**Kick-off: robotic palletizing cell for cartons**

Packing plants with two product lines still stack cartons by hand, and cannot staff the second shift. We will build a robotic cell that stacks both lines onto pallets, each product on its own. Expect 30 cells a year.

**What it handles**
- Cartons of 415 × 305 × 270 mm, usually 10 kg and never over 25 kg. They arrive 650 mm above the floor.
- Wooden pallets of 1,200 × 1,200 × 140 mm, 24 kg each. A load is four layers of twelve cartons and leaves at 620 mm. Some customers want card sheets between layers.
- The robot carries 60 kg besides its gripper. Its flange follows ISO 9409-1 with a 125 mm bolt circle, so customers' own tools fit.
- Six cartons a minute for both lines together, and enough empty pallets for one hour without a forklift.

**Where it stands**
- Floor area 6.5 × 10.5 m, 4 m clear under the lights, and at most 5 t without goods.
- 400 V three-phase, 8 kW, and air at 6 bar.
- Indoors, 5 to 40 °C, with card dust, two shifts a day.
- People must be kept away from moving machinery. A loss of power or air must not drop a carton, a pallet or any part of the robot.
- The plant's own fitter must be able to change any of the robot's motors with hand tools, without taking the robot apart.

**Money and means**
- Works cost aim: €160,000 a cell, without the control cabinet.
- We are a small special-machine builder. We can't pay for tools that need thousands of parts to earn their cost, and two fitters build each cell.

## Design

**1. One carton at a time**

Six a minute leaves 10 s per carton. A whole layer could weigh 12 × 25 = 300 kg, far over the 60 kg payload, so the gripper takes single cartons. A full load weighs up to 48 × 25 + 24 = 1,224 kg and stands 1,840 mm above the floor.

**2. An arm, because of the ceiling**

A gantry is the obvious rival. To carry an empty pallet over a full load, the tool face must rise to about 1,840 + 820 = 2,660 mm; to pick a carton it comes down to 1,435. A rigid column with that 1,225 stroke and 400 of guide would top out at 4,285 mm, over the 4 m limit. An articulated arm folds instead. Its highest point, the upper rod's eye with the forearm 20° up, is at 3,381 mm.

**3. Four driven axes and a flange that stays level**

Cartons only need moving and turning about the vertical. A six-axis arm would add two drives and their cost. Two parallelograms of rods keep the flange level without a motor. The forearm is driven through a 400 mm crank and a rod, so its motor stays at the shoulder. The links are 1,000 and 1,050 mm long.

**4. Raising the shoulder**

At the top layer the wrist works at 2,645 mm. With the base on the floor, it could rise to only 740 + 1,000 + 1,050 × sin 20° = 2,099. A 940 mm pedestal with a 97 mm riser puts the shoulder at 1,777 and the reach at that layer at 2,350. A concrete block 1.1 m square would weigh about 2.7 t and take the cell over 5 t, so the pedestal is welded from box legs.

**5. Turning the far pallet instead of lengthening the arm**

The pallet lines lie side by side. The far working pallet's middle is 2,471 mm from axis 1, and the farthest carton of its top layer 3,096. Serving that directly needs links about a third longer, and larger reducers. A lifting turntable under that pallet gives it quarter turns instead, which serves the cost aim. With rows laid from the middle outward, no place asks more than 2,267. There the gripper can rise 156 mm. Its fingers stand 145 deep, and 150 at the tip of their bevel: 6 mm to spare, less what card sheets, tall cartons and the arm's sag take. That sum must be done before release.

**6. What each axis needs and gets**

Load and gripper together are 130 kg.

- **Axis 1:** the motor rides on the turntable, so the ratio is (34.86 − 1) × 110/26 = 143:1. That gives 120°/s, and the reducer limits the rated torque to 1,950 N m. The load's inertia at the full reach of 2.55 m is 130 × 2.55² = 845 kg m², so it gains 2.3 rad/s² before the links are counted. The reducer's bearing is also the slewing bearing; I estimate 6,100 N m of tilt at rest against 8,820 allowed; what braking adds in a power failure is still to be calculated.
- **Axis 2:** the load asks 130 × 9.81 × 1.0 = 1,275 N m. With the links, I estimate 2,650 for the stretched arm at rest, against 3,100 rated and 7,000 peak.
- **Axis 3:** the load asks 130 × 9.81 × 1.05 = 1,339 N m. With the links, I estimate 1,710 at rest, against the same drive.
- **Axis 4:** 81:1 gives 270 N m. At a 0.45 m radius the load has 26 kg m², so it gains about 10 rad/s².

The shoulder brakes hold 45 × 185 = 8,325 N m without power. A balancer would relieve axes 2 and 3, but I leave it out for cost and space.

**7. Holding a carton in a 10 mm gap**

Suction on card depends on clean, closed lids and on steady air, so I clamp the sides. Rows stand 10 mm apart. Two steel fingers 6 mm thick with 2 mm pads fit between them. At 310 N each, 90 mm below their rail, they bend 0.4 mm there and 0.9 at the tip, within the 2 mm left; how far filled cartons bulge into it is to be tested. Aluminium would bend three times as far and touch the next row.

The jaw is pushed 385 mm below its guide shafts. Its liners sit 194 apart, so friction takes 2 × 0.15 × 620 × 385/194 = 370 N of the cylinder's 990 and leaves 620 N. With rubber on card at 0.8, two sides hold 992 N, four times a 25 kg carton.

Empty pallets hang on four hooks that their weight keeps shut. Suction cups lift only card sheets.

**8. Moving goods in and out**

- Infeeds: Ø50 rollers at 94 pitch keep at least four under a carton. On each line one chain drives all but the two end rollers. Its plastic guide grows (200 − 23) × 10⁻⁶ × 2,256 × 20 = 8 mm over 20 K, so it is fixed at one hole and slides ±12 in slots elsewhere.
- Pallet places: two chains each, under the pallet's outer runners.
- Empty pallets: a magazine holds ten on four fingers, and a lift lowers one at a time.
- Lifts run on air, which keeps them off the 8 kW supply.

**9. Cables, hoses and people**

Ten lines climb through a 55 mm bore in axis 1, gripped below and above so the twist spreads between two grommets. Four go on through the hollow arm and cross elbow and wrist on their axes. Hose and cable wind round axis 4 in a four-turn coil.

Mesh panels close the sides. Five light curtains watch the openings over the infeeds, across the pallet lines, and beside and under the magazine, and three stop buttons stand at infeed, discharge and magazine. The lowest beam may lie 300 above the floor at most, or someone could crawl under it, so the curtains' windows start at 260. Pallets leave the magazine through an opening 835 high; the short curtain there reaches up to 830 and is muted only for a passing pallet.

**Making thirty a year**

- Base and turntable: sand-cast iron. Crank, bracket and rods: sand-cast ductile iron. Lower arm, forearm, wrist housing, gearbox covers and connector box: sand-cast A356. Patterns pay at this volume, dies do not. The shapes need draft, core openings and 3 mm of stock on machined faces.
- Pins, shafts and sleeves: turned, with ground seats where bearings sit.
- Motor housings: sawn from one extruded section for all four motors, which share both shields.
- Gripper: mostly laser-cut plates and sawn bar in aluminium.
- Pedestal, stands, guards, magazine and fence: laser-cut or folded sheet, flame-cut plate and sawn tube, mostly welded.
- Bought: reducers, stators and rotors, brakes, encoders, bearings, cylinders, valves, rollers, chains, gearmotors, slewing drive, light curtains.

**Assembly and service**

1. Weld and anchor the pedestal; build the motors on the bench.
2. Screw the base to the pedestal. Join the axis 1 reducer, centre gear and turntable; set them on the base.
3. Lower crank and lower arm between the cheeks, push in their reducers from outside, then add their covers and motors.
4. Fit forearm, wrist, upper rod, elbow bracket and the other two rods, then the axis 1 motor and the axis 4 drive.
5. Build the gripper up on the tool flange, from its adapter plate down, and lay the harness.
6. Set up conveyors, turner, magazine, fence and curtains. Chain guards go on after the chain.

Each motor is held by four M8 screws from outside and comes off with its gear. Reducer and links stay in place.

**Check against the brief**

- Area 6.5 × 10.5 m: met as drawn, 5.87 × 9.44 m over buttons and soles, without the control cabinet; the missing rack, panels and curtains must fit in the rest.
- Height 4 m: met, 3.38 m.
- Mass 5 t: estimated at 3,640 kg, but the modelled parts add up to about 4,180 kg without goods, the turner's 240 kg among them; to be weighed.
- Cartons, pallets and heights of 650 and 620 mm: met. The farthest pick asks 2,516 mm of 2,547 with the fingers open. Layers overhang the pallet by up to 28 mm a side; customers must be asked whether their cartons bear that.
- 60 kg payload: to be tested. Axes 2 and 3 may exceed rated torque when they accelerate at full stretch, so the controller limits time and acceleration there. The gripper is estimated at 65 kg, within its 70 kg allowance.
- Flange: met, six M10 on 125 mm with an 80 mm pilot.
- Six cartons a minute: to be tested, including the far pallet's turns.
- One hour of pallets: met, 10 × 48/6 = 80 min.
- Card sheets: partly missed. The cups are there, but no store for sheets is laid out, and at the far pallet's last sheet, with the cups 801 mm below the tool face, the arm stops 130 short of the pallet's middle. A rack must be added within the arm's reach, and the cups must sit close enough together to hold a sheet that far off its middle; the rack's place, and how it is refilled from outside, have to be worked out.
- 400 V and 6 bar: met, motors and cylinders are rated for them. 8 kW: to be tested; the arm's motors add up to 20 kW and the other eight to 4.7, so only their mean draw can fit. Mean and peaks over a cycle must be worked out first.
- Temperature, dust and two shifts a day: to be tested; guide slots and dry liners allow for them.
- Loss of power or air: to be tested. Brakes, rod locks, the clamp's non-return valve and the weight-closed hooks are there for it.
- Keeping people out: missed so far, and to be tested. The curtains watch every opening of the fence, but the arm could reach the fence without controller limits. The limits must be safety-rated, which may ask for other encoders; which ones, and how their signals reach the safety controller, has to be worked out. So has the arm's speed near the curtains. Two of them stand too close for any speed: the one under the magazine is 175 mm from a waiting pallet, and the one across the pallet lines 63 mm from the corners of a turning load. A hand gets 8 × (30 − 14) = 128 mm through before a beam sees it, which leaves 47 mm at the first, or 24 ms at 2 m/s, and nothing at the second. Both must stand farther off, and their places have to be worked out. The magazine's lift, flaps and sinking stack lie outside the fence, open at the back and both sides. Panels must close the sides, and a curtain behind the stack must stop all three; its distance has to be worked out. Through the mesh's 98 mm openings an arm reaches 850 mm (ISO 13857), and it can go over the panels' 1,600 mm, but a turning load passes within 150 mm of them. Finer, higher panels must replace them, with smaller gaps than today's 80 mm beside and 70 mm below, all sized by that standard.
- Motor change: partly missed. Hand tools are enough, but the arm must be propped first, since each brake comes off with its motor, and a shoulder motor needs a sling. Lower arm and crank each need a locking pin into their cheek, to carry the 2,650 and 1,710 N m above; its holes must suit a pose to which an axis with a dead motor can still be brought, and that pose has to be worked out.
- Tooling and labour: no dies for castings, but the motor housings' section needs an extrusion die, whose price must be set against 120 housings a year; the building hours are to be tested.
- Cost: not costed; parts and hours must be priced against the €160,000 before release. The turner, four axes, shared motor parts, sand castings and missing balancer serve it.

The model that follows doesn't have the sheet rack, the closer cups, the safety-rated limits, the two curtains' new places, the magazine's side panels and rear curtain, the finer, higher fence panels, and the locking pins yet, and its release waits for all of them.

design.py (build123d, millimetres) builds the pieces and their assembly, and ends with product, the parts list, where each made piece names the folder of its shop programs. Its other words: bodies: what moves as one, the first standing still; joins: how the copies of a body hold; joints: a tree, each at 0 in the pose drawn; stops: copies that meet at the end of a range; loops: pins that close a linkage; couples: gears, screws, belts and cables; followers: pushed along until they touch; cables: drawn only; order: each copy with the way it comes from, and how far; show: about six seconds of the product at work; stands: false if it is held, hung or bolted down; mounted: what a wall, door or bench holds; yearly: how many are made in a year; spec: the ratings, loads, sizes and flows of such a product; drives: what moves each axis; tools: tool points with their payload. Part 1 of 6:

FILE: design.py
"""Robotic carton palletizing cell: a four-axis parallelogram arm on a pedestal, its gripper, conveyors, pallet magazine and fence."""

import math
from bisect import bisect
from collections import defaultdict, namedtuple
from contextlib import contextmanager
from functools import cache
from itertools import accumulate

from build123d import *


# ---------------------------------------------------------------- main sizes
# The origin is on the floor under axis 1. The arm points along +x; goods flow along +y.
PEDESTAL_H, RISER_H = 940, 97
BASE_Z = PEDESTAL_H + RISER_H
SHOULDER_X, SHOULDER_H = 260, 740  # axes 2 and 3, from axis 1 and the base plane
LOWER_ARM, FOREARM, CRANK = 1000, 1050, 400
PALLET, PALLET_H = 1200, 140
WRIST_OUT, WRIST_DROP = 275, 290  # tool flange, from the wrist pivot
REAR_PIN, FRONT_PIN = (-260, 145), (260, 190)  # short sides of the two levelling parallelograms
STOCK, DRAFT, LEAD = 3, 1.5, 0.5  # machining stock on castings, their draft, lead-in chamfers
TIGHT, PLAY, FINE = 0.04, 0.04, 0.02  # on the diameter of a pressed shaft, of a sliding one, and of a fit that centres a gear or a bearing
RAMP, RAMP_ANGLE = 3, 20  # the lead-in of a bore that an O-ring enters, ISO 3601-2
SEATED, BALL_SEATED, SHRUNK, PILOT_PLAY = 0.025, 0.015, 0.07, 0.1  # likewise for a roller bearing, a ball bearing, a large press fit, and a large pilot
PITCH = {3: 0.5, 4: 0.7, 5: 0.8, 6: 1, 8: 1.25, 10: 1.5, 12: 1.75, 16: 2, 20: 2.5}
CLEAR = {3: 3.4, 4: 4.5, 5: 5.5, 6: 6.6, 8: 9, 10: 11, 12: 13.5, 16: 17.5, 20: 22}
HEAD = {3: 5.5, 4: 7, 5: 8.5, 6: 10, 8: 13, 10: 16, 12: 18, 16: 24, 20: 30}  # ISO 4762
SINK = {3: 6.5, 4: 8, 5: 10, 6: 11, 8: 15, 10: 18, 12: 20, 16: 26, 20: 33}  # counterbores for those heads
KEY_AF = {3: 2.5, 4: 3, 5: 4, 6: 5, 8: 6, 10: 8, 12: 10, 16: 14, 20: 17}
DRILL_POINT = 118
PX, NX, PY, NY, PZ, NZ = (1, 0, 0), (-1, 0, 0), (0, 1, 0), (0, -1, 0), (0, 0, 1), (0, 0, -1)
ON_FLOOR = (Align.CENTER, Align.CENTER, Align.MIN)

# ---------------------------------------------------------------- machined features
# A feature has its places on the face where the tool enters, and the way in which the tool goes.
Cut = namedtuple("Cut", "kind places way d depth more")


def faced(at, way, d, cored=0, behind=False):
    """A round pad that loses its stock; behind: it is faced through its own bore."""
    return Cut("back" if behind else "face", [at], way, d, STOCK, cored)


def seat(at, way, d, depth, cored=0):
    """A bored seat with a lead-in, in a hole that was cored or cut before to the diameter cored."""
    return Cut("seat", [at], way, d, depth, cored)


def sealed_seat(at, way, d, depth, cored):
    """A seat whose lead-in is a ramp that begins outside the O-ring."""
    return Cut("sealed", [at], way, d, depth, cored)


def cheek_bore(at, way, d, depth, cored):
    """One bore of a fork, roughed from its own side; line_bored finishes both in one pass."""
    return Cut("cheek", [at], way, d, depth, cored)


def line_bored(at, way, d, depth):
    return Cut("line", [at], way, d, depth, 0)


def lead_in(at, way, d):
    """The chamfer at the far end of a seat."""
    return Cut("lead", [at], way, d, LEAD + 0.5, 0)


def drilled(places, way, d, depth):
    return Cut("drill", places, way, d, depth, 0)


def zero_mark(at, way):
    """A dimple that faces its twin on the next link when the axis stands at zero; the encoder's turn count is set by them"""
    return drilled([tuple(Vector(at) - Vector(way))], way, 4, 2.5)


def reamed(places, way, d, depth):
    return Cut("ream", places, way, d, depth, 0)


def tapped(places, way, size, depth):
    return Cut("tap", places, way, size, depth, 0)


def bolted(places, way, size, depth, sunk=0, above=0):
    """Clearance holes for screws; the head lies sunk below the places, in a counterbore that starts above them."""
    return Cut("bolt", places, way, size, depth, (sunk, above))


def grooved(at, way, bore):
    """A face groove for an O-ring of that bore and a cord of 2: 25% squeeze, 70% fill."""
    return Cut("groove", [at], way, bore + 2, 1.5, 3)


def notched(places, way, d, length=0):
    """Round-ended slots that run out at the first edge of a folded sheet, cut in the flat; length."""
    return Cut("notch", places, way, d, 0, length)


def clamping(places, way, depth):
    """Small holes by which a casting is screwed down for machining"""
    return drilled(places, way, CLEAR[6], depth)


def drill_depth(cut):
    """How deep the full diameter of a feature's drill goes."""
    return cut.depth + {"tap": 3 * PITCH.get(cut.d, 0), "ream": 0.5}.get(cut.kind, 0)


def drill_size(cut):
    return {"tap": round((cut.d - PITCH.get(cut.d, 0)) * 10 + 0.01) / 10, "ream": cut.d - 0.3, "bolt": CLEAR.get(cut.d)}.get(cut.kind, cut.d)


def cutter(cut):
    """What one place of a feature takes away, along +Z from its face."""
    r, drill = cut.d / 2, drill_size(cut) / 2
    point = [(drill, drill_depth(cut)), (0, drill_depth(cut) + drill / math.tan(math.radians(DRILL_POINT / 2)))]
    if cut.kind in ("face", "back"):
        outline = [(0, -STOCK - 0.5), (r, -STOCK - 0.5), (r, 0), (0, 0)]
    elif cut.kind == "groove":
        outline = [(r - cut.more / 2, 0), (r + cut.more / 2, 0), (r + cut.more / 2, cut.depth), (r - cut.more / 2, cut.depth)]
    elif cut.kind in ("seat", "cheek", "lead"):
        outline = [(0, 0), (r + LEAD, 0), (r, LEAD), (r, cut.depth), (0, cut.depth)]
    elif cut.kind == "sealed":
        outline = [(0, 0), (r + RAMP * math.tan(math.radians(RAMP_ANGLE)), 0), (r, RAMP), (r, cut.depth), (0, cut.depth)]
    elif cut.kind == "line":
        outline = [(0, 0), (r, 0), (r, cut.depth), (0, cut.depth)]
    elif cut.kind in ("tap", "ream"):
        outline = [(0, 0), (r, 0), (r, cut.depth), (drill, cut.depth), *point]
    elif cut.kind == "bolt" and any(cut.more):
        sunk, above = cut.more
        outline = [(0, -above), (SINK[cut.d] / 2, -above), (SINK[cut.d] / 2, sunk), (drill, sunk), *point]
    else:
        outline = [(0, 0), (drill, 0), *point]
    return spun(outline)


def machine(*cuts):
    """Takes the features out of the part that is being built."""
    for cut in cuts:
        tool = cutter(cut)
        add([Plane(at, z_dir=cut.way).location * tool for at in cut.places], mode=Mode.SUBTRACT)


def circle_of(count, pcd, centre=(0, 0, 0), first=0, plane=Plane.XY):
    turns = [math.radians(first + 360 * k / count) for k in range(count)]
    return [tuple(Vector(centre) + (plane.x_dir * math.cos(t) + plane.y_dir * math.sin(t)) * (pcd / 2)) for t in turns]


def polar(r, degrees):
    return r * math.cos(math.radians(degrees)), r * math.sin(math.radians(degrees))


# ---------------------------------------------------------------- sketches and plain bodies
def outline(points, radius=0, plane=Plane.XY):
    """A face through the points, with its corners rounded."""
    face = Face(Wire.make_polygon([Vector(*p) for p in points]))
    face = face if face.normal_at().Z > 0 else Face(Wire.make_polygon([Vector(*p) for p in points[::-1]]))
    return plane.location * (face.fillet_2d(radius, face.vertices()) if radius else face)


def belted(discs, plane=Plane.XY):
    """The face inside a band stretched round the discs (x, y, r), given anticlockwise."""
    spans = []
    for (x0, y0, r0), (x1, y1, r1) in zip(discs, discs[1:] + discs[:1]):
        turn = math.atan2(y1 - y0, x1 - x0) - math.acos((r0 - r1) / math.hypot(x1 - x0, y1 - y0))
        out = Vector(math.cos(turn), math.sin(turn))
        spans.append((Vector(x0, y0) + out * r0, Vector(x1, y1) + out * r1))
    edges = []
    for (a, b), (c, _) in zip(spans, spans[1:] + spans[:1]):
        edges += [Edge.make_line(a, b), Edge.make_tangent_arc(b, b - a, c)]
    return plane.location * Face(Wire(edges))


def spun(points, plane=Plane.XY):
    """The body that a half section of points (r, z) sweeps about the plane's normal."""
    return plane.location * Solid.revolve(Face(Wire.make_polygon([Vector(r, 0, z) for r, z in points])), 360, Axis.Z)


def boss(at, r, z0, z1, widest):
    """A round cast boss along Z, with draft to both sides of the height widest."""
    lean = math.tan(math.radians(DRAFT))
    waist = [(r, widest)] if z0 < widest < z1 else []
    return spun([(0, z0), (r - lean * abs(z0 - widest), z0), *waist, (r - lean * abs(z1 - widest), z1), (0, z1)], Plane((*at, 0)))


def tube(outer, inner, z0, z1, mode=Mode.ADD, at=(0, 0)):
    """Adds a ring or, without a bore, a disc to the part that is being built."""
    add(spun([(inner / 2, z0), (outer / 2, z0), (outer / 2, z1), (inner / 2, z1)], Plane((*at, 0))), mode=mode)


def block(x0, x1, y0, y1, z0, z1, mode=Mode.ADD):
    add(Solid.make_box(x1 - x0, y1 - y0, z1 - z0, Plane((x0, y0, z0))), mode=mode)


def turned_line(steps, side):
    """Points (r, z) along the steps (d, z0, z1) of a turned outside (side 1) or bore (side -1). Corners that stand out are chamfered, but not at a relief groove."""
    radii = [-side * 1e3, *(d / 2 for d, _, _ in steps), -side * 1e3]
    grooves = [0 < k < len(radii) - 1 and side * r < min(side * radii[k - 1], side * radii[k + 1]) for k, r in enumerate(radii)]
    points = []
    for k, (d, z0, z1) in enumerate(steps, 1):
        start, end = (d > 0 and side * (d / 2 - radii[n]) > LEAD and not grooves[n] for n in (k - 1, k + 1))
        points += [(d / 2 - side * LEAD, z0), (d / 2, z0 + LEAD)] if start else [(d / 2, z0)]
        points += [(d / 2, z1 - LEAD), (d / 2 - side * LEAD, z1)] if end else [(d / 2, z1)]
    return points


Turned = namedtuple("Turned", "outside bore", defaults=[None])


def half_section(shape):
    bore = shape.bore or [(0, shape.outside[0][1], shape.outside[-1][2])]
    return outline(turned_line(shape.outside, 1) + turned_line(bore, -1)[::-1], plane=Plane.XZ)


def toothed(module, teeth, backlash):
    """The face of an involute spur gear of 20 degrees, with a gap on +X."""
    pitch_r = module * teeth / 2
    base_r, root_r, tip_r = pitch_r * math.cos(math.radians(20)), pitch_r - 1.25 * module, pitch_r + module
    involute = lambda r: math.degrees(math.tan(a := math.acos(min(base_r / r, 1))) - a)
    half = lambda r: 90 / teeth - math.degrees(backlash / 2 / pitch_r) + involute(pitch_r) - involute(r)
    low = max(root_r, base_r)
    edges = []
    for k in range(teeth):
        at = lambda r, side, n=k: Vector(*polar(r, (n + 0.5) * 360 / teeth + side * half(r)))
        edges += [Edge.make_three_point_arc(at(low, -1), at((low + tip_r) / 2, -1), at(tip_r, -1)), Edge.make_three_point_arc(at(tip_r, -1), at(tip_r, 0), at(tip_r, 1)),
                  Edge.make_three_point_arc(at(tip_r, 1), at((low + tip_r) / 2, 1), at(low, 1)), Edge.make_line(at(root_r, 1), at(root_r, -1, k + 1))]
        if low > root_r:
            edges += [Edge.make_line(at(root_r, side), at(low, side)) for side in (-1, 1)]
    return Face(Wire(edges))


# ---------------------------------------------------------------- lofted bodies of the cast links
def section(x, y0, y1, z0, z1, n, mid, slope, side):
    """The outline across X at x: y0 to y1 wide at height mid, z0 to z1 high. n: 2 an ellipse, 3 full, 6 nearly square; (above, below) if they differ. Both halves lean in from mid by slope, the draft."""
    y, half, edges = (y0 + y1) / 2, (y1 - y0) / 2, []
    for high, power in zip((z1 - mid, z0 - mid), n if isinstance(n, tuple) else (n, n)):
        if abs(high) < 1e-6:
            edges.append(Edge.make_line((x, y1, mid), (x, y0, mid)))
            continue
        lean = min(slope * abs(high), 0.6 * half)
        turns = [k * math.pi / 400 for k in range(401)]
        rise = [abs(math.sin(t)) ** (2 / power) if 0 < k < 400 else 0 for k, t in enumerate(turns)]
        fine = [Vector(x, y + (half - lean * r) * math.copysign(abs(math.cos(t)) ** (2 / power), math.cos(t)), mid + high * r) for t, r in zip(turns, rise)]
        run = [0, *accumulate((b - a).length for a, b in zip(fine, fine[1:]))]
        spots = [(bisect(run, s := run[-1] * k / 12) - 1, s) for k in range(1, 12)]
        points = [fine[0], *(fine[i] + (fine[i + 1] - fine[i]) * ((s - run[i]) / (run[i + 1] - run[i])) for i, s in spots), fine[-1]]
        ways = [Vector(0, -lean, way * high).normalized() * (run[-1] / 12) for way in (1, -1)]
        edges.append(Edge.make_spline(points, ways, parameters=list(range(13)), scale=False))
    return Wire([edges[side < 0], Edge.make_line((x, y0, mid), (x, y1, mid))] if side else edges)


def rounded(s, depth, how):
    """Rows that close the end s over depth: a "dome", a barrel about "y" or "z" (which narrows at its tip, for draft), or "flat" with an edge of that radius."""
    x, y0, y1, z0, z1, n, mid = s
    y, out = (y0 + y1) / 2, []
    for f in (0.12, 0.2, 0.3, 0.4, 0.5, 0.6, 0.7, 0.8, 0.87, 0.93, 0.97, 0.99, 1):
        fy, fz = {"dome": (f, f), "y": (1, f), "z": (f, 1 - (1 - f) ** 4 * 1.3), "flat": (1, 1)}[how]
        edge = abs(depth) * (1 - f) * (how == "flat")
        out.append((x + depth * (1 - math.sqrt(1 - f * f)), y + (y0 - y) * fy + edge, y + (y1 - y) * fy - edge, mid + (z0 - mid) * fz + edge, mid + (z1 - mid) * fz - edge, n, mid))
    return out


def even(rows):
    """Rows at even steps, on curves that pass through the given ones and never overshoot them: a loft through uneven sections bulges."""
    flat = [(*r[:5], *(r[5] if isinstance(r[5], tuple) else (r[5], r[5])), r[6]) for r in rows]
    steps = [math.hypot(b[0] - a[0], max(abs(v - u) for u, v in zip(a[1:5], b[1:5]))) for a, b in zip(flat, flat[1:])]
    rates = [[(v - u) / h for u, v in zip(a, b)] for a, b, h in zip(flat, flat[1:], steps)]
    slopes = [rates[0], *([2 * p * q / (p + q) if p * q > 0 else 0 for p, q in zip(a, b)] for a, b in zip(rates, rates[1:])), rates[-1]]
    out, count = [], min(max(round(sum(steps) / 15), 20), 40)
    for i in range(count):
        s, k = i * sum(steps) / (count - 1), 0
        while k < len(steps) - 1 and s > steps[k]:
            s, k = s - steps[k], k + 1
        t, h = s / steps[k], steps[k]
        r = [(1 + 2 * t) * (1 - t) ** 2 * a + t * (1 - t) ** 2 * h * p + t * t * (3 - 2 * t) * b + t * t * (t - 1) * h * q for a, b, p, q in zip(flat[k], flat[k + 1], slopes[k], slopes[k + 1])]
        out.append((*r[:5], (r[5], r[6]), r[7]))
    return out


def laid(rows, wall, start, end, past):
    rows = [(*r[:5], r[5] if len(r) > 5 else 2.5, r[6] if len(r) > 6 else (r[3] + r[4]) / 2) for r in rows]
    if wall:
        slope = lambda k, i: (rows[min(k + 1, len(rows) - 1)][i] - rows[max(k - 1, 0)][i]) / (rows[min(k + 1, len(rows) - 1)][0] - rows[max(k - 1, 0)][0])
        rows = [(r[0], *(r[i] + wall * math.hypot(1, slope(k, i)) * (1 if i % 2 else -1) for i in range(1, 5)), *r[5:]) for k, r in enumerate(rows)]
    for way, how in ((1, start), (-1, end)):
        first, rest = (rows[0], rows[1:]) if way > 0 else (rows[-1], rows[-2::-1])
        first = (first[0] + way * (wall if how else -past * bool(wall)), *first[1:])
        rows = ((rounded(first, way * max(how[0] - wall, 1), how[1]) if how else [first]) + rest)[::way]
    return even(rows)


def body(rows, wall=0.0, start=None, end=None, side=0, past=1.0, draft=1.5, at=Plane.XY):
    """A smooth solid along X through rows (x, y0, y1, z0, z1, n, mid); n and mid may be left off; mid = z0 (a flat bottom) is for solid bodies with square or dome ends only.
    start, end: (depth, "dome", "y", "z" or "flat") closes that end inside the first or last x, round or with an edge radius, and the next row lies further in than depth; None cuts it square and leaves it open.
    With wall: the room inside, which runs past an open end. side: 1 or -1 gives only what lies above or below mid; a room then reaches 1 past it, so that a half shell is the one less the other. at: where X, Y and Z lie."""
    rows = [(*r[:6], r[6] - side * bool(wall)) for r in laid(rows, wall, start, end, past)]
    near = [(rows[max(k - 1, 0)], rows[min(k + 1, len(rows) - 1)]) for k in range(len(rows))]
    steep = [min(math.hypot(1, max(abs(b[1] - a[1]), abs(b[2] - a[2])) / (b[0] - a[0])), 4) for a, b in near]
    return Solid.make_loft([at * section(*r, math.tan(math.radians(draft)) * s, side) for r, s in zip(rows, steep)])


# ================================================================ the arm
# Links are drawn in side view: X along the link, Z along its pivots toward the side of the levelling rods.
# ---------------------------------------------------------------- base
BASE_R, BASE_WALL, DRUM_H, NECK_R, NECK_H, WELL_R = 322, 14, 150, 215, 216, 192
DECK_Z, DECK_UNDER = 150, 110  # the floor that carries the axis 1 reducer
FINS, FOOT_W, FOOT_T = 32, 180, 34
FEET = [(44, 485), (-44, 485), (122, 410), (-122, 410)]  # direction and reach of each foot
BOX_FACE_X, BOX_NECK_W = -450, 300
BOX_PASSAGE = [(-91, 28, 14), (91, 28, 14), (75, 104, 30), (-75, 104, 30)]  # its corners (y, z, r); over the large upper ones the slider's pads feed the side walls as they freeze
RISER_PCD, CARRIER_1_PCD, CARRIER_1_D, CARRIER_1_Z, TUBE_D = 420, 190, 260, 144, 68
BOX_SCREWS = [(BOX_FACE_X, y, z) for y in (-125, 125) for z in (30, 130)]
BASE_BOLTS = tapped(circle_of(8, RISER_PCD, first=22.5), PZ, 20, 46)
BASE_DOWELS = reamed(circle_of(2, RISER_PCD, first=90), PZ, 16, 22)  # they locate the arm on its riser
SLIDER_X, SLIDER_Z, SLIDER_T, SLIDER_TRAVEL, SLIDER_SCREWS_Y = -372, 200, 20, 55, (-75, 75)  # the end stop of axis 1, behind the turntable
SLIDER_SCREW_D, SLIDER_SCREW_SUNK, SLIDER_SCREW_THREAD = 25, 10, 27  # ISO 7379 25 x 30; the shoulder stands in a seat, which takes the side load off its thread
SLIDER_PADS = [(SLIDER_X, y, SLIDER_Z) for y in SLIDER_SCREWS_Y]
SLIDER_TAPS = tapped([(x, y, z - SLIDER_SCREW_SUNK) for x, y, z in SLIDER_PADS], NZ, 20, SLIDER_SCREW_THREAD + 4)
HARNESS_BORE, CABLE_WAY_Z = 55, 50  # the harness' way through the wall under the deck and up the tube
CARRIER_1_BOLTS = bolted(circle_of(9, CARRIER_1_PCD, (0, 0, DECK_UNDER)), PZ, 16, 36, sunk=3, above=1)
CARRIER_1_DOWEL = circle_of(1, CARRIER_1_PCD, (0, 0, CARRIER_1_Z), first=20)
FOOT_HOLES = drilled([(*polar(reach - 60, turn), FOOT_T) for turn, reach in FEET], NZ, 22, FOOT_T + 1)
BASE_CUTS = [faced((0, 0, NECK_H), NZ, 2 * NECK_R + 4, 2 * WELL_R - 8), seat((0, 0, DECK_Z), NZ, CARRIER_1_D, DECK_Z - CARRIER_1_Z, TUBE_D - 6), seat((0, 0, CARRIER_1_Z), NZ, TUBE_D, 36, TUBE_D - 6),
             reamed(CARRIER_1_DOWEL, NZ, 12, 15), faced((0, 0, 0), PZ, 490, 350), BASE_BOLTS, CARRIER_1_BOLTS,
             FOOT_HOLES, tapped(BOX_SCREWS, PX, 10, 20), BASE_DOWELS, *(cut for at in SLIDER_PADS for cut in (faced(at, NZ, 60), seat(at, NZ, SLIDER_SCREW_D, SLIDER_SCREW_SUNK, drill_size(SLIDER_TAPS)))),
             SLIDER_TAPS, zero_mark((0, NECK_R - 0.5, NECK_H - 7), NY)]


@cache
def base_outer():
    with BuildPart() as base:
        revolve(outline([(0, 0), (BASE_R, 0), (BASE_R - 5, DRUM_H - 6), (BASE_R - 11, DRUM_H), (NECK_R + 1, DRUM_H + 18), (NECK_R - 1, NECK_H + STOCK), (0, NECK_H + STOCK)], plane=Plane.XZ), Axis.Z)
        fin = extrude(outline([(200, -12), (BASE_R - 10, -17), (BASE_R - 10, 17), (200, 12)], plane=Plane.XY.offset(DRUM_H - 10)), 80, taper=3, mode=Mode.PRIVATE)
        with PolarLocations(0, FINS, 180 / FINS):
            add(fin.intersect(spun([(0, 0), (BASE_R, 0), (BASE_R, 170), (200, 212), (0, 212)]))[0])
        for turn, reach in FEET:
            side = Plane.XY.rotated((0, 0, turn))
            extrude(outline([(240, -FOOT_W / 2), (reach - 90, -FOOT_W / 2), (reach, 0), (reach - 90, FOOT_W / 2), (240, FOOT_W / 2)], 12, side), FOOT_T, taper=3)
            for y in (-72, 72):
                toe = max(reach - 95, 326)
                loft([outline([(280, y - 14), (toe, y - 14), (toe, y + 14), (280, y + 14)], 6, side.offset(FOOT_T - 4)), outline([(280, y - 10), (318, y - 10), (318, y + 10), (280, y + 10)], 6, side.offset(172))])
        loft([outline([(250, -92), (372, -92), (372, 92), (250, 92)], 12), outline([(250, -84), (332, -84), (332, 84), (250, 84)], 12, Plane.XY.offset(176))])  # buttress round the stop pocket
        extrude(outline([(BOX_FACE_X - STOCK - 1, -BOX_NECK_W / 2), (-240, -BOX_NECK_W / 2), (-240, BOX_NECK_W / 2), (BOX_FACE_X - STOCK - 1, BOX_NECK_W / 2)], 8), 162, taper=DRAFT)
        add([boss(at[:2], 29, 150, SLIDER_Z + STOCK, 150) for at in SLIDER_PADS])
        add(base_pockets(0), mode=Mode.SUBTRACT)
        add(boss((0, 0), WELL_R + 1, DECK_Z, NECK_H + 10, NECK_H + 10), mode=Mode.SUBTRACT)
        add(boss((0, 0), 242, -STOCK, 1, 1))
    return base.part


def base_pockets(wall):
    """Recesses over the front feet, and the stop pin's pocket; with wall, what they take from the room inside."""
    shape = lambda r, w, z, turn: extrude(outline([(r - wall, -w - wall), (500, -w - wall), (500, w + wall), (r - wall, w + wall)], 10 + wall, Plane.XY.rotated((0, 0, turn)).offset(z - wall)), top - z + wall, taper=-2, mode=Mode.PRIVATE)
    top = 230
    return [*(shape(290, 54, FOOT_T + 2, turn) for turn, _ in FEET[:2]), shape(262, 56, 48, 0)]


@cache
def base_room():
    with BuildPart() as room:
        revolve(outline([(NECK_R - 3, -30), (BASE_R - BASE_WALL, -30), (BASE_R - BASE_WALL - 5, DRUM_H - BASE_WALL), (NECK_R - 1, DRUM_H + 2)], 6, Plane.XZ), Axis.Z)
        revolve(outline([(0, -30), (WELL_R, -30), (WELL_R - 4, DECK_UNDER - 8), (WELL_R - 12, DECK_UNDER), (TUBE_D / 2 - STOCK, DECK_UNDER), (TUBE_D / 2 - STOCK, DECK_Z + 30), (0, DECK_Z + 30)], plane=Plane.XZ), Axis.Z)
        add(base_pockets(BASE_WALL), mode=Mode.SUBTRACT)
        add([boss(at[:2], 27, -40, 160, 160) for at in BASE_BOLTS.places + BASE_DOWELS.places], mode=Mode.SUBTRACT)
        add(Solid.make_cylinder(HARNESS_BORE / 2, 120, Plane((-150, 0, CABLE_WAY_Z), z_dir=NX)))  # cable way
        extrude(belted(BOX_PASSAGE, Plane.YZ.offset(-262)), BOX_FACE_X + 262 - 40, dir=PX)
    return room.part


@cache
def make_base():
    with BuildPart() as base:
        add(base_outer())
        add(base_room(), mode=Mode.SUBTRACT)
        block(BOX_FACE_X - 20, BOX_FACE_X, -BOX_NECK_W, BOX_NECK_W, -10, 200, Mode.SUBTRACT)
        machine(*BASE_CUTS)
    return base.part


# ---------------------------------------------------------------- connector box; Z points away from the base, Y up
BOX_W, BOX_H, BOX_D, BOX_WALL, BOX_MID_Z, BOX_FLOOR = 520, 212, 168, 7, 84, 12
BOX_LID_AT = [(x, y) for x in (-BOX_W / 2 + 14, 0, BOX_W / 2 - 14) for y in (-BOX_H / 2 + 14, BOX_H / 2 - 14)]
BOX_BOLTS = bolted([(y, z - BOX_MID_Z, BOX_FLOOR) for _, y, z in BOX_SCREWS], NZ, 10, BOX_FLOOR + 1, sunk=1, above=1)
BOX_CUTS = [BOX_BOLTS, tapped([(x, y, BOX_D) for x, y in BOX_LID_AT], NZ, 6, 14)]


def box_tub(wall):
    rim = lambda w, h, r, z: outline([(-w / 2 + wall, -h / 2 + wall), (w / 2 - wall, -h / 2 + wall), (w / 2 - wall, h / 2 - wall), (-w / 2 + wall, h / 2 - wall)], r - wall / 2, Plane.XY.offset(z))
    floor, top = (BOX_FLOOR, BOX_D + 30) if wall else (-STOCK, BOX_D + STOCK)
    return Solid.make_loft([face.outer_wire() for face in (rim(BOX_W - 150, BOX_H - 9, 10, floor), rim(BOX_W - 7, BOX_H - 6, 10, 40 + wall), rim(BOX_W, BOX_H, 10, top))], ruled=True)


@cache
def box_room():
    with BuildPart() as room:
        add(box_tub(BOX_WALL))
        add([boss(at, 17, 0, BOX_D + 40, 0) for at in BOX_LID_AT], mode=Mode.SUBTRACT)  # bosses for the plate's screws
        extrude(outline([(-100, -60), (100, -60), (100, 45), (-100, 45)], 14, Plane.XY.offset(-30)), 30 + BOX_FLOOR + 1)
    return room.part


@cache
def make_connector_box():
    with BuildPart() as box:
        add(box_tub(0))
        add(box_room(), mode=Mode.SUBTRACT)
        block(-BOX_W, BOX_W, -BOX_H, BOX_H, 0, BOX_D, Mode.INTERSECT)
        machine(*BOX_CUTS)
    return box.part


# ---------------------------------------------------------------- turntable; its origin is the base's
SKIRT_R, SKIRT_Z, TABLE_Z, GEAR_ROOM_Z, GEAR_ROOM_D = 225, 220, 345, 316, 296
CHEEK_IN, CHEEK_OUT, CHEEK_R, CHEEK_FOOT_Z, HORN_Y, HORN_R = 122, 205, 212, 410, 218, 48
CASE_1_PILOT, CASE_1_PCD, CASE_1_FLANGE, CASE_1_T = 310, 340, 368, 30  # RV-200C
CASE_PILOT, CASE_PCD, CASE_FLANGE, CASE_SEAT_Y, CASE_T = 284, 304, 325, 170, 30  # RV-320E
MODULE, PINION_TEETH, GEAR_TEETH, BACKLASH = 2.5, 26, 110, 0.12
MOTOR_1_TURN = 135
MOTOR_1_AT, MOTOR_1_Z, ADAPTER_D, ADAPTER_PCD, ADAPTER_PILOT = polar(MODULE * (PINION_TEETH + GEAR_TEETH) / 2, MOTOR_1_TURN), 350, 204, 180, 90
PIN_D, PIN_DEPTH, STOP_PIN_X, STOP_PIN_D, STOP_BOSS_Z, STOP_BOSS_R, STOP_PIN_DEPTH = 40, 38, 300, 40, 302, 42, 60
PIN_BOSS, DEEP_PIN_BOSS, PIN_POCKET_R = 40, 46, 31  # from a rod pin's collar to the washer behind it, and that washer's pocket
CHEEK_TOP = SHOULDER_H + CHEEK_R - 5  # a flat to stand on while the skirt is machined
CHEEK_WINDOW = [(220, 480, 27), (315, 470, 27)]
HORN = (SHOULDER_X + REAR_PIN[0], SHOULDER_H + REAR_PIN[1])
# End stops of axes 3 and 2: a hardened pin in the cheek, under a buffer that the link meets 2 degrees past each end of its range. Side, place from the shoulder, and how deep the pin is sunk
BUFFERS, BUFFER_PIN, BUFFER_D, BUFFER_L = [(-1, polar(186, 237.5), 0), (-1, polar(186, 22), 0), (1, polar(186, 149), 18), (1, (165, -192), 18)], (25, 120), 45, 36
BUFFER_HOLES = [reamed([(SHOULDER_X + x, s * CHEEK_OUT, SHOULDER_H + z) for side, (x, z), _ in BUFFERS if side == s], (0, -s, 0), BUFFER_PIN[0], CHEEK_OUT - CHEEK_IN + 1) for s in (-1, 1)]
TURNTABLE_MARKS = [zero_mark((0, SKIRT_R - 12, SKIRT_Z + 8), NY), zero_mark((SHOULDER_X + 33, CHEEK_IN + 13, CHEEK_TOP), NZ), zero_mark((-29, -CHEEK_IN - 13, SHOULDER_H + 48), PX)]
CASE_1_BOLTS = tapped(circle_of(12, CASE_1_PCD, (0, 0, SKIRT_Z)), PZ, 12, 24)
ADAPTER_TAPS = tapped(circle_of(4, ADAPTER_PCD, (*MOTOR_1_AT, MOTOR_1_Z)), NZ, 8, 16)
GREASE_PORTS = tapped([(*polar(115, turn), TABLE_Z + 2) for turn in (20, 190, 245, 315)], NZ, 10, TABLE_Z - GEAR_ROOM_Z + 6)
STOP_PIN_SEAT = seat((STOP_PIN_X, 0, STOP_BOSS_Z), PZ, STOP_PIN_D, STOP_PIN_DEPTH, 25)
STOP_PIN_LOCK = tapped([(STOP_PIN_X + STOP_BOSS_R - 1, 0, STOP_BOSS_Z + 15)], NX, 10, STOP_BOSS_R - STOP_PIN_D / 2 + 3)  # for a set screw that keeps the pin from dropping
KNOCK_OUT = drilled(STOP_PIN_SEAT.places, PZ, CLEAR[10], 84)  # for a punch behind the stop pin
LIP_CLAMPING = clamping([(375, 0, 378)], PZ, 44)
# Two brackets on the table grip the harness: all of it on axis 1, and the arm's four lines again beside the far cheek. Each grommet's place under its shelf
HARNESS_GRIP, ARM_LINE_GRIP, GRIP_SCREWS_X, GRIP_SCREWS_Y = (0, 0, 430), (5, 80, 660), 78, (-20, 20)
GRIP_TAPS = tapped([(GRIP_SCREWS_X, y + v, TABLE_Z + 2) for _, y, _ in (HARNESS_GRIP, ARM_LINE_GRIP) for v in GRIP_SCREWS_Y], NZ, 6, 17)
CHEEK_CLAMPING = [clamping([(x, s * CHEEK_OUT, z) for x, z in ((120, 440), (105, 550), (385, 460), (395, 560))], (0, -s, 0), CHEEK_OUT - CHEEK_IN + 1) for s in (-1, 1)]
TURNTABLE_CUTS = [faced((0, 0, SKIRT_Z), PZ, 2 * SKIRT_R - 6, GEAR_ROOM_D - 6), sealed_seat((0, 0, SKIRT_Z), PZ, CASE_1_PILOT, CASE_1_T + 1, GEAR_ROOM_D), CASE_1_BOLTS, *BUFFER_HOLES, *TURNTABLE_MARKS,
                  seat((0, 0, GEAR_ROOM_Z), PZ, 85, 12, 72), STOP_PIN_SEAT, STOP_PIN_LOCK, GRIP_TAPS,
                  faced((*MOTOR_1_AT, MOTOR_1_Z), NZ, ADAPTER_D + 4, ADAPTER_PILOT - 6), seat((*MOTOR_1_AT, MOTOR_1_Z), NZ, ADAPTER_PILOT, 10, ADAPTER_PILOT - 6), ADAPTER_TAPS, GREASE_PORTS,
                  *(cut for s in (-1, 1) for cut in (
                      seat((SHOULDER_X, s * CHEEK_OUT, SHOULDER_H), (0, -s, 0), CASE_FLANGE + 5, CHEEK_OUT - CASE_SEAT_Y, CASE_PILOT - 6),
                      seat((SHOULDER_X, s * CASE_SEAT_Y, SHOULDER_H), (0, -s, 0), CASE_PILOT, CASE_SEAT_Y - CHEEK_IN + 1, CASE_PILOT - 6),
                      tapped(circle_of(16, CASE_PCD, (SHOULDER_X, s * CASE_SEAT_Y, SHOULDER_H), plane=Plane.XZ), (0, -s, 0), 12, 26))),
                  faced((HORN[0], -HORN_Y, HORN[1]), PY, 2 * HORN_R + 4, PIN_D - 6), seat((HORN[0], -HORN_Y, HORN[1]), PY, PIN_D, PIN_DEPTH + 2, PIN_D - 6)]


def cheek_face(side, inset=0):
    """A cheek's outline; the one on the rods' side carries the horn."""
    horn = [(*HORN, HORN_R + 2 - inset)] if side < 0 else []
    return belted([(392, CHEEK_FOOT_Z + 22, 50 - inset), (SHOULDER_X, SHOULDER_H, CHEEK_R - inset), *horn, (110 if horn else 75, CHEEK_FOOT_Z - 20, 45 - inset)], Plane.XZ.offset(-side * CHEEK_IN))


@cache
def turntable_outer():
    with BuildPart() as table:
        revolve(outline([(0, SKIRT_Z - STOCK), (SKIRT_R - 12, SKIRT_Z - STOCK), (SKIRT_R - 12, 244), (SKIRT_R - 6, 248), (SKIRT_R - 6, 264), (SKIRT_R, 270), (SKIRT_R, TABLE_Z - 12), (SKIRT_R - 4, TABLE_Z - 3), (SKIRT_R - 13, TABLE_Z), (0, TABLE_Z)], plane=Plane.XZ), Axis.Z)
        loft([outline([(20, -150), (212, -70), (212, 70), (20, 150)], 30, Plane.XY.offset(276)), outline([(30, -200), (416, -200), (416, 200), (30, 200)], 30, Plane.XY.offset(CHEEK_FOOT_Z))])
        extrude(outline([(0, TABLE_Z + 2), (240, TABLE_Z + 2), (420, CHEEK_FOOT_Z + 30), (0, CHEEK_FOOT_Z + 30)], plane=Plane.XZ), CHEEK_IN + 1, both=True, mode=Mode.SUBTRACT)
        for side in (-1, 1):
            cheek = extrude(cheek_face(side).split(Plane.XY.offset(CHEEK_TOP), Keep.BOTTOM), CHEEK_OUT - CHEEK_IN, dir=(0, side, 0), taper=DRAFT, mode=Mode.PRIVATE)
            add(cheek.fillet(12, cheek.faces().sort_by(Axis((0, 0, 0), (0, side, 0)))[-1].edges()))
        add(Plane.XZ.location * boss(HORN, HORN_R - 3, CHEEK_OUT - 20, HORN_Y + STOCK, 0))
        add(boss(MOTOR_1_AT, ADAPTER_D / 2, 262, MOTOR_1_Z + STOCK, 262))
        add(boss((STOP_PIN_X, 0), STOP_BOSS_R, STOP_BOSS_Z, 372, 372))
    return table.part


@cache
def turntable_room():
    with BuildPart() as room:
        revolve(outline([(0, SKIRT_Z - 40), (GEAR_ROOM_D / 2, SKIRT_Z - 40), (GEAR_ROOM_D / 2, GEAR_ROOM_Z), (36, GEAR_ROOM_Z), (36, TABLE_Z + 20), (0, TABLE_Z + 20)], plane=Plane.XZ), Axis.Z)
        tube(ADAPTER_PILOT - 6, 0, 278, MOTOR_1_Z + 20, at=MOTOR_1_AT)
        for side in (-1, 1):
            out = Plane((SHOULDER_X, 0, SHOULDER_H), z_dir=(0, side, 0))
            pocket = extrude(cheek_face(side, 26).moved(Pos(0, -side, 0)), 46, dir=(0, side, 0), taper=3, mode=Mode.PRIVATE)
            pin_bosses = [spun([(0, 0), (24, 0), (28, 200), (0, 200)], Plane((x, 0, z), z_dir=(0, side, 0))) for x, _, z in BUFFER_HOLES[side > 0].places]
            add(pocket.cut(spun([(0, 0), (CASE_FLANGE / 2 + 8, 0), (CASE_FLANGE / 2 + 12, 200), (0, 200)], out), Plane.XZ.location * boss(HORN, HORN_R, 0, 200, 200), *pin_bosses))
            add(spun([(0, 100), (CASE_PILOT / 2 - STOCK, 100), (CASE_PILOT / 2 - STOCK, CASE_SEAT_Y + STOCK), (CASE_FLANGE / 2, CASE_SEAT_Y + STOCK), (CASE_FLANGE / 2, 240), (0, 240)], out))
            extrude(belted(CHEEK_WINDOW, Plane.XZ.offset(-side * 150)), 90, dir=(0, side, 0))
        add(Plane.XZ.location * boss(HORN, PIN_D / 2 - STOCK, 100, HORN_Y + 25, HORN_Y + 25))
        add(Plane.XZ.location * boss(HORN, PIN_POCKET_R, 100, HORN_Y - DEEP_PIN_BOSS, 100))
    return room.part


@cache
def make_turntable():
    with BuildPart() as table:
        add(turntable_outer())
        add(turntable_room(), mode=Mode.SUBTRACT)
        machine(*TURNTABLE_CUTS, KNOCK_OUT, LIP_CLAMPING, *CHEEK_CLAMPING)
    return table.part


# ---------------------------------------------------------------- gearbox cover of axes 2 and 3; Z points outward
COVER_R, COVER_H, COVER_PILOT, COVER_ROOM_H, COVER_HEAD_Z = 200, 65, 260, 47, 18
MOTOR_PILOT, MOTOR_PCD, MOTOR_TAP = 95, 185, 18  # each motor is held from outside, by four M8 in the corners of its flange
CASE_HOLES = circle_of(16, CASE_PCD)
COVER_BOLTS = bolted([(x, y, COVER_HEAD_Z) for k, (x, y, _) in enumerate(CASE_HOLES) if k % 4], NZ, 12, COVER_HEAD_Z + 1, above=36)
CASE_HEADS = drilled(CASE_HOLES[::4], PZ, 19, 13)  # over four screws that keep the reducer in place while the cover is off
COVER_MOTOR_TAPS = tapped(circle_of(4, MOTOR_PCD, (0, 0, COVER_H), 45), NZ, 8, MOTOR_TAP)
COVER_PLUGS = tapped([(*polar(96, turn), COVER_H) for turn in (270, 90)], NZ, 10, 22)  # grease inlet and outlet
COVER_CUTS = [faced((0, 0, 0), PZ, CASE_FLANGE + 5, COVER_PILOT - 10), sealed_seat((0, 0, 0), PZ, COVER_PILOT, 27, COVER_PILOT - 6), COVER_MOTOR_TAPS,
              seat((0, 0, COVER_ROOM_H), PZ, MOTOR_PILOT, COVER_H - COVER_ROOM_H + 1, MOTOR_PILOT - 6),  # bored from the reducer's side, so that motor and reducer run in line
              faced((0, 0, COVER_H), NZ, 230, MOTOR_PILOT - 6), lead_in((0, 0, COVER_H), NZ, MOTOR_PILOT), COVER_BOLTS, CASE_HEADS, COVER_PLUGS]


@cache
def cover_outer():
    with BuildPart() as cover:
        with BuildSketch(Plane.XZ):
            with BuildLine():
                Polyline((110, COVER_H - 3), (108, COVER_H + STOCK), (0, COVER_H + STOCK), (0, -STOCK), (CASE_FLANGE / 2 + 0.5, -STOCK), (CASE_FLANGE / 2 + 1.5, 7), (COVER_R, 7), (COVER_R - 1, 13))
                RadiusArc((COVER_R - 1, 13), (110, COVER_H - 3), -260)
            make_face()
        revolve(axis=Axis.Z)
    return cover.part


def cover_room():
    with BuildPart() as room:
        add(spun([(0, -30), (COVER_PILOT / 2 - STOCK, -30), (COVER_PILOT / 2 - STOCK, 32), (112, COVER_ROOM_H), (MOTOR_PILOT / 2 - STOCK, COVER_ROOM_H), (MOTOR_PILOT / 2 - STOCK, COVER_H + 25), (0, COVER_H + 25)]))
        add([boss(at[:2], 11, COVER_ROOM_H - 9, COVER_H, COVER_H) for at in COVER_MOTOR_TAPS.places], mode=Mode.SUBTRACT)  # they keep the motor's threads out of the grease
    return room.part


@cache
def make_gearbox_cover():
    with BuildPart() as cover:
        add(cover_outer())
        add(cover_room(), mode=Mode.SUBTRACT)
        machine(*COVER_CUTS)
    return cover.part


# ---------------------------------------------------------------- lower arm; X up, its front is -Y
HUB_FACE, CARRIER_FACE, CARRIER_D, CARRIER_PCD, CARRIER_SCREWS, HUB_R = 115, 110, 245, 180, 12, 136  # on the reducers' carriers
FORK_IN, FORK_OUT, FORK_BORE, SHAFT_HEAD_PCD, ARM_WALL = 68, 112, 70, 90, 14
LOWER_ARM_ROWS = [(-135, -168, 105, -100, 68, 7, 0), (60, -168, 92, -100, 68, 7, 0), (170, -167, 22, -98, 70, 7, 0), (280, -166, -2, -95, 95, 7, 0), (470, -166, -6, -95, 95, 7, 0),
                  (690, -156, 14, -100, 100, 7, 0), (880, -122, 54, -108, 108, 7, 0), (LOWER_ARM + 76, -84, 76, -108, 108, 7, 0)]
LOWER_ARM_WINDOW = [(505, -86, 27), (645, -72, 27)]
GROMMET_D = 44  # cored holes for the grommets that grip the arm's cables; each plane lies on the outside of its link
LOWER_ARM_GROMMETS = [Plane((200, 13.5, 0), x_dir=PZ, z_dir=(*polar(1, 75), 0)), Plane((730, -45, -103), x_dir=PX, z_dir=NZ)]
LOWER_ARM_CLAMPING = [clamping([(x, y, s * FORK_OUT) for x, y in ((200, -100), (400, -120), (400, -50), (700, -115))], (0, 0, -s), 62) for s in (1, -1)]
LOWER_ARM_CUTS = [faced((0, 0, -HUB_FACE), PZ, 2 * HUB_R + 4, 80), seat((0, 0, -HUB_FACE), PZ, CARRIER_D, HUB_FACE - CARRIER_FACE, 80), tapped(circle_of(CARRIER_SCREWS, CARRIER_PCD, (0, 0, -CARRIER_FACE)), PZ, 16, 34),
                  reamed(circle_of(1, CARRIER_PCD, (0, 0, -CARRIER_FACE), 180 / CARRIER_SCREWS), PZ, 12, 15),
                  *(cut for s in (-1, 1) for cut in (faced((LOWER_ARM, 0, s * FORK_OUT), (0, 0, -s), 136, FORK_BORE - 6), cheek_bore((LOWER_ARM, 0, s * FORK_OUT), (0, 0, -s), FORK_BORE, FORK_OUT - FORK_IN + 1, FORK_BORE - 6))),
                  line_bored((LOWER_ARM, 0, FORK_OUT), NZ, FORK_BORE, 2 * FORK_OUT + 0.5), zero_mark((230, -33, -96), PZ),
                  tapped(circle_of(4, SHAFT_HEAD_PCD, (LOWER_ARM, 0, -FORK_OUT), 45), PZ, 8, 18)]


def grommet_hole(plane):
    return plane.location * boss((0, 0), GROMMET_D / 2 + 0.5, -30, 30, -30)


@cache
def lower_arm_outer():
    with BuildPart() as arm:
        add(body(LOWER_ARM_ROWS, start=(135, "z"), end=(76, "z")))
        add(boss((0, 0), HUB_R, -HUB_FACE - STOCK, -70, -70))
        add(boss((LOWER_ARM, 0), 68, -FORK_OUT - STOCK, FORK_OUT + STOCK, 0))
        extrude(outline([(290, -40), (420, -40), (392, 40), (330, 40)], 10), 72, both=True, taper=4)  # raised pad on the back
    return arm.part


@cache
def lower_arm_room():
    with BuildPart() as room:
        add(body(LOWER_ARM_ROWS[:6] + [(800, -140, 34, -104, 104, 7, 0)], ARM_WALL, start=(135, "z"), end=(30, "flat")))
        add(boss((0, 0), HUB_R - 22, -130, -58, -130), mode=Mode.SUBTRACT)
        add(boss((0, 0), 44, -150, 110, 0))
        extrude(belted(LOWER_ARM_WINDOW), 135, both=True, taper=DRAFT)
        extrude(belted([(-25, 0, 42), (60, 0, 42)], Plane.XZ.offset(100)), 110)  # front window
        extrude(belted([(0, 0, FORK_IN), (520, 0, FORK_IN)], Plane((712, -160, 0), x_dir=(*polar(1, -28), 0), z_dir=(*polar(1, 62), 0)).offset(-60)), 560)  # fork, with the scoop into which the forearm folds
        add(boss((LOWER_ARM, 0), FORK_BORE / 2 - STOCK + 1, -145, 145, 0))
        add([grommet_hole(plane) for plane in LOWER_ARM_GROMMETS])
    return room.part


@cache
def make_lower_arm():
    with BuildPart() as arm:
        add(lower_arm_outer())
        add(lower_arm_room(), mode=Mode.SUBTRACT)
        machine(*LOWER_ARM_CUTS, *LOWER_ARM_CLAMPING)
    return arm.part


# ---------------------------------------------------------------- crank of axis 3, mostly behind the cheek
EYE_R, EYE_HALF, EYE_GAP, CRANK_IN, CRANK_PARTING = 55, 22, 2, 76, 96
DRIVE_PIN_Z = EYE_HALF + EYE_GAP
CRANK_CLAMPING = clamping([(x, y, HUB_FACE) for x, ys in ((-190, (-26, 26)), (-310, (-16, 16))) for y in ys], NZ, 40)
CRANK_CUTS = [faced((0, 0, HUB_FACE), NZ, 2 * HUB_R + 4, 60), seat((0, 0, HUB_FACE), NZ, CARRIER_D, HUB_FACE - CARRIER_FACE, 60), tapped(circle_of(CARRIER_SCREWS, CARRIER_PCD, (0, 0, CARRIER_FACE)), NZ, 16, CARRIER_FACE - CRANK_IN + 4),
              reamed(circle_of(1, CARRIER_PCD, (0, 0, CARRIER_FACE), -180 / CARRIER_SCREWS), NZ, 12, 15), faced((-CRANK, 0, DRIVE_PIN_Z), PZ, 104, PIN_D - 6), seat((-CRANK, 0, DRIVE_PIN_Z), PZ, PIN_D, PIN_DEPTH + 2, PIN_D - 6),
              zero_mark((-305, 48, HUB_FACE - 3), NZ)]


@cache
def crank_outer():
    with BuildPart() as crank:
        web = belted([(0, 0, HUB_R - 30), (-CRANK, 0, 52)], Plane.XY.offset(CRANK_PARTING))
        extrude(web, HUB_FACE - 3 - CRANK_PARTING, taper=4)
        extrude(web, CRANK_PARTING - CRANK_IN - 2, dir=NZ, taper=4)
        add(boss((0, 0), HUB_R, CRANK_IN, HUB_FACE + STOCK, CRANK_PARTING))
        add(boss((-CRANK, 0), 50, DRIVE_PIN_Z - STOCK, CRANK_PARTING - 4, CRANK_PARTING))
        extrude(belted([(-198, 0, 48), (-310, 0, 34)], Plane.XY.offset(HUB_FACE)), -14, taper=10, mode=Mode.SUBTRACT)
    return crank.part

def crank_room():
    return [boss((0, 0), 34, CRANK_IN - 25, HUB_FACE + 25, CRANK_PARTING),
            boss((-CRANK, 0), PIN_D / 2 - STOCK, -5, CRANK_PARTING, CRANK_PARTING) + boss((-CRANK, 0), PIN_POCKET_R, DRIVE_PIN_Z + DEEP_PIN_BOSS, HUB_FACE + 25, CRANK_PARTING)]


@cache
def make_crank():
    with BuildPart() as crank:
        add(crank_outer())
        add(crank_room(), mode=Mode.SUBTRACT)
        machine(*CRANK_CUTS, CRANK_CLAMPING)
    return crank.part


# ---------------------------------------------------------------- forearm; its origin is the elbow
FOREARM_HALF, FOREARM_WALL = 62, 10
TAPER_ID, TAPER_OD, TAPER_W, TAPER_SHOULDER = 60, 95, 23, 86  # tapered roller bearing 32012
FOREARM_ROWS = [(-CRANK - 54, -54, 54, -58, 58, 6, 0), (-290, -44, 66, -58, 58, 6, 0), (-130, -48, 128, -60, 60, 6, 0), (0, -66, 180, -60, 60, 6, 0), (110, -30, 186, -60, 60, 6, 0), (280, 14, 176, -60, 60, 6, 0),
                (600, -2, 138, -60, 60, 6, 0), (900, -30, 84, -58, 58, 6, 0), (FOREARM + 60, -58, 62, -58, 58, 6, 0)]
FOREARM_WINDOWS = [[(170, 108, 24), (250, 104, 24)], [(640, 58, 20), (725, 48, 20)], [(865, 26, 18), (930, 17, 18)]]
FOREARM_CLAMPING = [clamping([(x, y, s * FOREARM_HALF) for x, y in ((-290, 15), (790, 40), (-150, 40), (450, 88), (966, -8))[1 - s:]], (0, 0, -s), 40) for s in (1, -1)]
FOREARM_GROMMETS = [Plane(at, x_dir=PX, z_dir=NZ) for at in ((340, 94, -60.1), (790, 40, -59))]
FOREARM_CUTS = [*(cut for x in (0, FOREARM) for s in (-1, 1) for cut in (faced((x, 0, s * FOREARM_HALF), (0, 0, -s), 140, TAPER_SHOULDER - 4), seat((x, 0, s * FOREARM_HALF), (0, 0, -s), TAPER_OD - SHRUNK, TAPER_W, TAPER_SHOULDER - 4))),
                faced((-CRANK, 0, DRIVE_PIN_Z), PZ, 96, PIN_D - 6), seat((-CRANK, 0, DRIVE_PIN_Z), PZ, PIN_D, PIN_DEPTH + 4, PIN_D - 6)]


@cache
def forearm_outer():
    with BuildPart() as arm:
        add(body(FOREARM_ROWS, start=(54, "z"), end=(60, "z")))
        add([boss((x, 0), 62 + 6 * (x == 0), -FOREARM_HALF - STOCK, FOREARM_HALF + STOCK, 0) for x in (0, FOREARM)])
        add(boss((-CRANK, 0), 44, 30, DRIVE_PIN_Z + PIN_BOSS, 0))
    return arm.part


@cache
def forearm_room():
    with BuildPart() as room:
        add(body([(-222, -45, 90, -58, 58, 6, 0)] + FOREARM_ROWS[2:8] + [(996, -45, 69, -58, 58, 6, 0)], FOREARM_WALL, start=(24, "flat"), end=(24, "flat")))
        add(boss((0, 0), 62, -80, 80, 0), mode=Mode.SUBTRACT)
        add([boss((x, 0), TAPER_SHOULDER / 2, -95, 95, 0) for x in (0, FOREARM)])
        for window in FOREARM_WINDOWS:
            extrude(belted(window), 90, both=True, taper=DRAFT)
        extrude(belted([(790, 0, 22), (850, 0, 22)], Plane.XZ.offset(-60)), -80)  # top window
        add([grommet_hole(plane) for plane in FOREARM_GROMMETS])
        extrude(outline([(-CRANK - 80, -110), (-CRANK + 250, -110), (-CRANK + 250, -66), (-CRANK + 165, -24), (-CRANK + 165, 110), (-CRANK - 80, 110)], 12, Plane.XY.offset(DRIVE_PIN_Z + 2)), -110)  # lap for the drive rod's eye
        add(boss((-CRANK, 0), 46, DRIVE_PIN_Z - STOCK, 40, 40), mode=Mode.SUBTRACT)
        add(boss((-CRANK, 0), PIN_D / 2 - STOCK, 0, 90, 0))
    return room.part


@cache
def make_forearm():
    with BuildPart() as arm:
        add(forearm_outer())
        add(forearm_room(), mode=Mode.SUBTRACT)
        machine(*FOREARM_CUTS, *FOREARM_CLAMPING)
    return arm.part


# ---------------------------------------------------------------- elbow bracket
BRACKET_IN, BRACKET_PARTING, BRACKET_HUB_OUT, BRACKET_FRONT_Z, BRACKET_HUB_R, HUB_CAP_PCD = 120, 198, 214, 178, 66, 111
BRACKET_BEARINGS = (BRACKET_IN, 170)  # where each begins
BRACKET_CLAMPING = clamping([(x, y, BRACKET_HUB_OUT) for x, y in ((-140, 138), (0, 90), (0, 150), (140, 160))], NZ, 34)
BRACKET_CUTS = [faced((0, 0, BRACKET_IN), PZ, 2 * BRACKET_HUB_R + 2, TAPER_SHOULDER - 4), seat((0, 0, BRACKET_IN), PZ, TAPER_OD - TIGHT, TAPER_W, TAPER_SHOULDER - 4),
                faced((0, 0, BRACKET_HUB_OUT), NZ, 2 * BRACKET_HUB_R + 2, TAPER_SHOULDER - 4), seat((0, 0, BRACKET_HUB_OUT), NZ, TAPER_OD - TIGHT, BRACKET_HUB_OUT - BRACKET_BEARINGS[1], TAPER_SHOULDER - 4),
                tapped(circle_of(4, HUB_CAP_PCD, (0, 0, BRACKET_HUB_OUT), 45), NZ, 5, 12),
                faced((*REAR_PIN, HORN_Y), NZ, 96, PIN_D - 6), seat((*REAR_PIN, HORN_Y), NZ, PIN_D, PIN_DEPTH + 4, PIN_D - 6),
                faced((*FRONT_PIN, BRACKET_FRONT_Z), PZ, 96, PIN_D - 6), seat((*FRONT_PIN, BRACKET_FRONT_Z), PZ, PIN_D, PIN_DEPTH + 4, PIN_D - 6)]


@cache
def bracket_outer():
    with BuildPart() as bracket:
        plate = belted([(0, 0, BRACKET_HUB_R - 6), (*FRONT_PIN, 40), (*REAR_PIN, 40)], Plane.XY.offset(BRACKET_PARTING))
        extrude(plate, 14, taper=8)
        extrude(plate, 16, dir=NZ, taper=8)
        web = [(0, 50, 30), (170, 172, 12), (-165, 145, 12)]
        extrude(belted(web, Plane.XY.offset(BRACKET_PARTING + 15)), -10, taper=20, mode=Mode.SUBTRACT)
        extrude(belted(web, Plane.XY.offset(BRACKET_PARTING - 17)), 10, taper=20, mode=Mode.SUBTRACT)
        add(boss((0, 0), BRACKET_HUB_R, BRACKET_IN - STOCK, BRACKET_HUB_OUT + STOCK, BRACKET_PARTING))
        add(boss(REAR_PIN, 46, HORN_Y - PIN_BOSS, HORN_Y + STOCK, BRACKET_PARTING))
        add(boss(FRONT_PIN, 46, BRACKET_FRONT_Z - STOCK, BRACKET_FRONT_Z + PIN_BOSS, BRACKET_PARTING))
    return bracket.part


def bracket_room():
    return [boss((0, 0), TAPER_SHOULDER / 2, BRACKET_IN - 30, BRACKET_HUB_OUT + 30, BRACKET_PARTING), *(boss(at, PIN_D / 2 - STOCK, 155, 241, BRACKET_PARTING) for at in (REAR_PIN, FRONT_PIN))]


@cache
def make_elbow_bracket():
    with BuildPart() as bracket:
        add(bracket_outer())
        add(bracket_room(), mode=Mode.SUBTRACT)
        machine(*BRACKET_CUTS, BRACKET_CLAMPING)
    return bracket.part


# ---------------------------------------------------------------- rods: length, the side of each eye's cap, and the shank
ROD_BEARING_OD, ROD_BEARING_W, ROD_LIP_D, COLLAR_W, ROD_CAP_PCD = 80, 28, 70, 8, 95  # sealed spherical roller bearing 40 x 80
Rod = namedtuple("Rod", "length caps rows")
DRIVE_ROD = Rod(LOWER_ARM, (1, 1), [(20, -36, 36, -19, 19, 4), (150, -27, 27, -20, 20, 4), (850, -27, 27, -20, 20, 4), (980, -36, 36, -19, 19, 4)])
REAR_ROD = Rod(LOWER_ARM, (1, 1), [(20, -28, 40, -19, 19, 4), (130, 18, 72, -19, 19, 4), (270, 48, 98, -19, 19, 4), (700, 48, 98, -19, 19, 4), (870, 18, 72, -19, 19, 4), (980, -28, 40, -19, 19, 4)])
UPPER_ROD = Rod(FOREARM, (-1, 1), [(20, -30, 30, -18, 18, 2.6), (140, -18, 18, -18, 18, 2.6), (910, -18, 18, -18, 18, 2.6), (1030, -30, 30, -18, 18, 2.6)])


def rod_cuts(rod):
    cuts = []
    for x, s in zip((0, rod.length), rod.caps):
        cuts += [faced((x, 0, side * EYE_HALF), (0, 0, -side), 2 * EYE_R + 4, ROD_LIP_D - 4) for side in (-1, 1)]
        cuts += [seat((x, 0, s * EYE_HALF), (0, 0, -s), ROD_BEARING_OD, 2 * EYE_HALF + EYE_GAP - COLLAR_W, ROD_LIP_D - 4), tapped(circle_of(4, ROD_CAP_PCD, (x, 0, s * EYE_HALF), 45), (0, 0, -s), 5, 12)]
    return cuts


def rod_clamping(rod):
    return clamping([(x, (y0 + y1) / 2, EYE_HALF) for x, y0, y1, *_ in (rod.rows[1], rod.rows[-2])], NZ, 2 * EYE_HALF)


def rod_outer(rod):
    with BuildPart() as part:
        add(body(rod.rows))
        add([boss((x, 0), EYE_R, -EYE_HALF - STOCK, EYE_HALF + STOCK, 0) for x in (0, rod.length)])
    return part.part


def rod_room(rod):
    return [boss((x, 0), ROD_LIP_D / 2, -50, 50, 0) for x in (0, rod.length)]


def finished_rod(rod):
    with BuildPart() as part:
        add(rod_outer(rod))
        add(rod_room(rod), mode=Mode.SUBTRACT)
        machine(*rod_cuts(rod), rod_clamping(rod))
    return part.part


@cache
def make_drive_rod():
    return finished_rod(DRIVE_ROD)


@cache
def make_rear_rod():
    return finished_rod(REAR_ROD)


@cache
def make_upper_rod():
    return finished_rod(UPPER_ROD)


# ---------------------------------------------------------------- wrist housing; its origin is the wrist pivot
MOTOR_4_Y, NECK_Y, PLATE_IN, WRIST_PIN_Z, WRIST_NUT_Z = -140, -200, 84, BRACKET_FRONT_Z - 2 * (EYE_HALF + EYE_GAP), 90
CASE_4_PILOT, CASE_4_PCD, CASE_4_FLANGE, CASE_4_T = 136, 146, 159, 20  # RV-42N
WRIST_AXIS = Plane((WRIST_OUT, 0, 0), x_dir=PX, z_dir=PY)
WRIST_MOTOR_TAPS = tapped(circle_of(4, MOTOR_PCD, (WRIST_OUT, MOTOR_4_Y, 0), 45, Plane.XZ), NY, 8, MOTOR_TAP)
WRIST_MOTOR_PADS = faced(None, NY, 30)._replace(places=WRIST_MOTOR_TAPS.places)
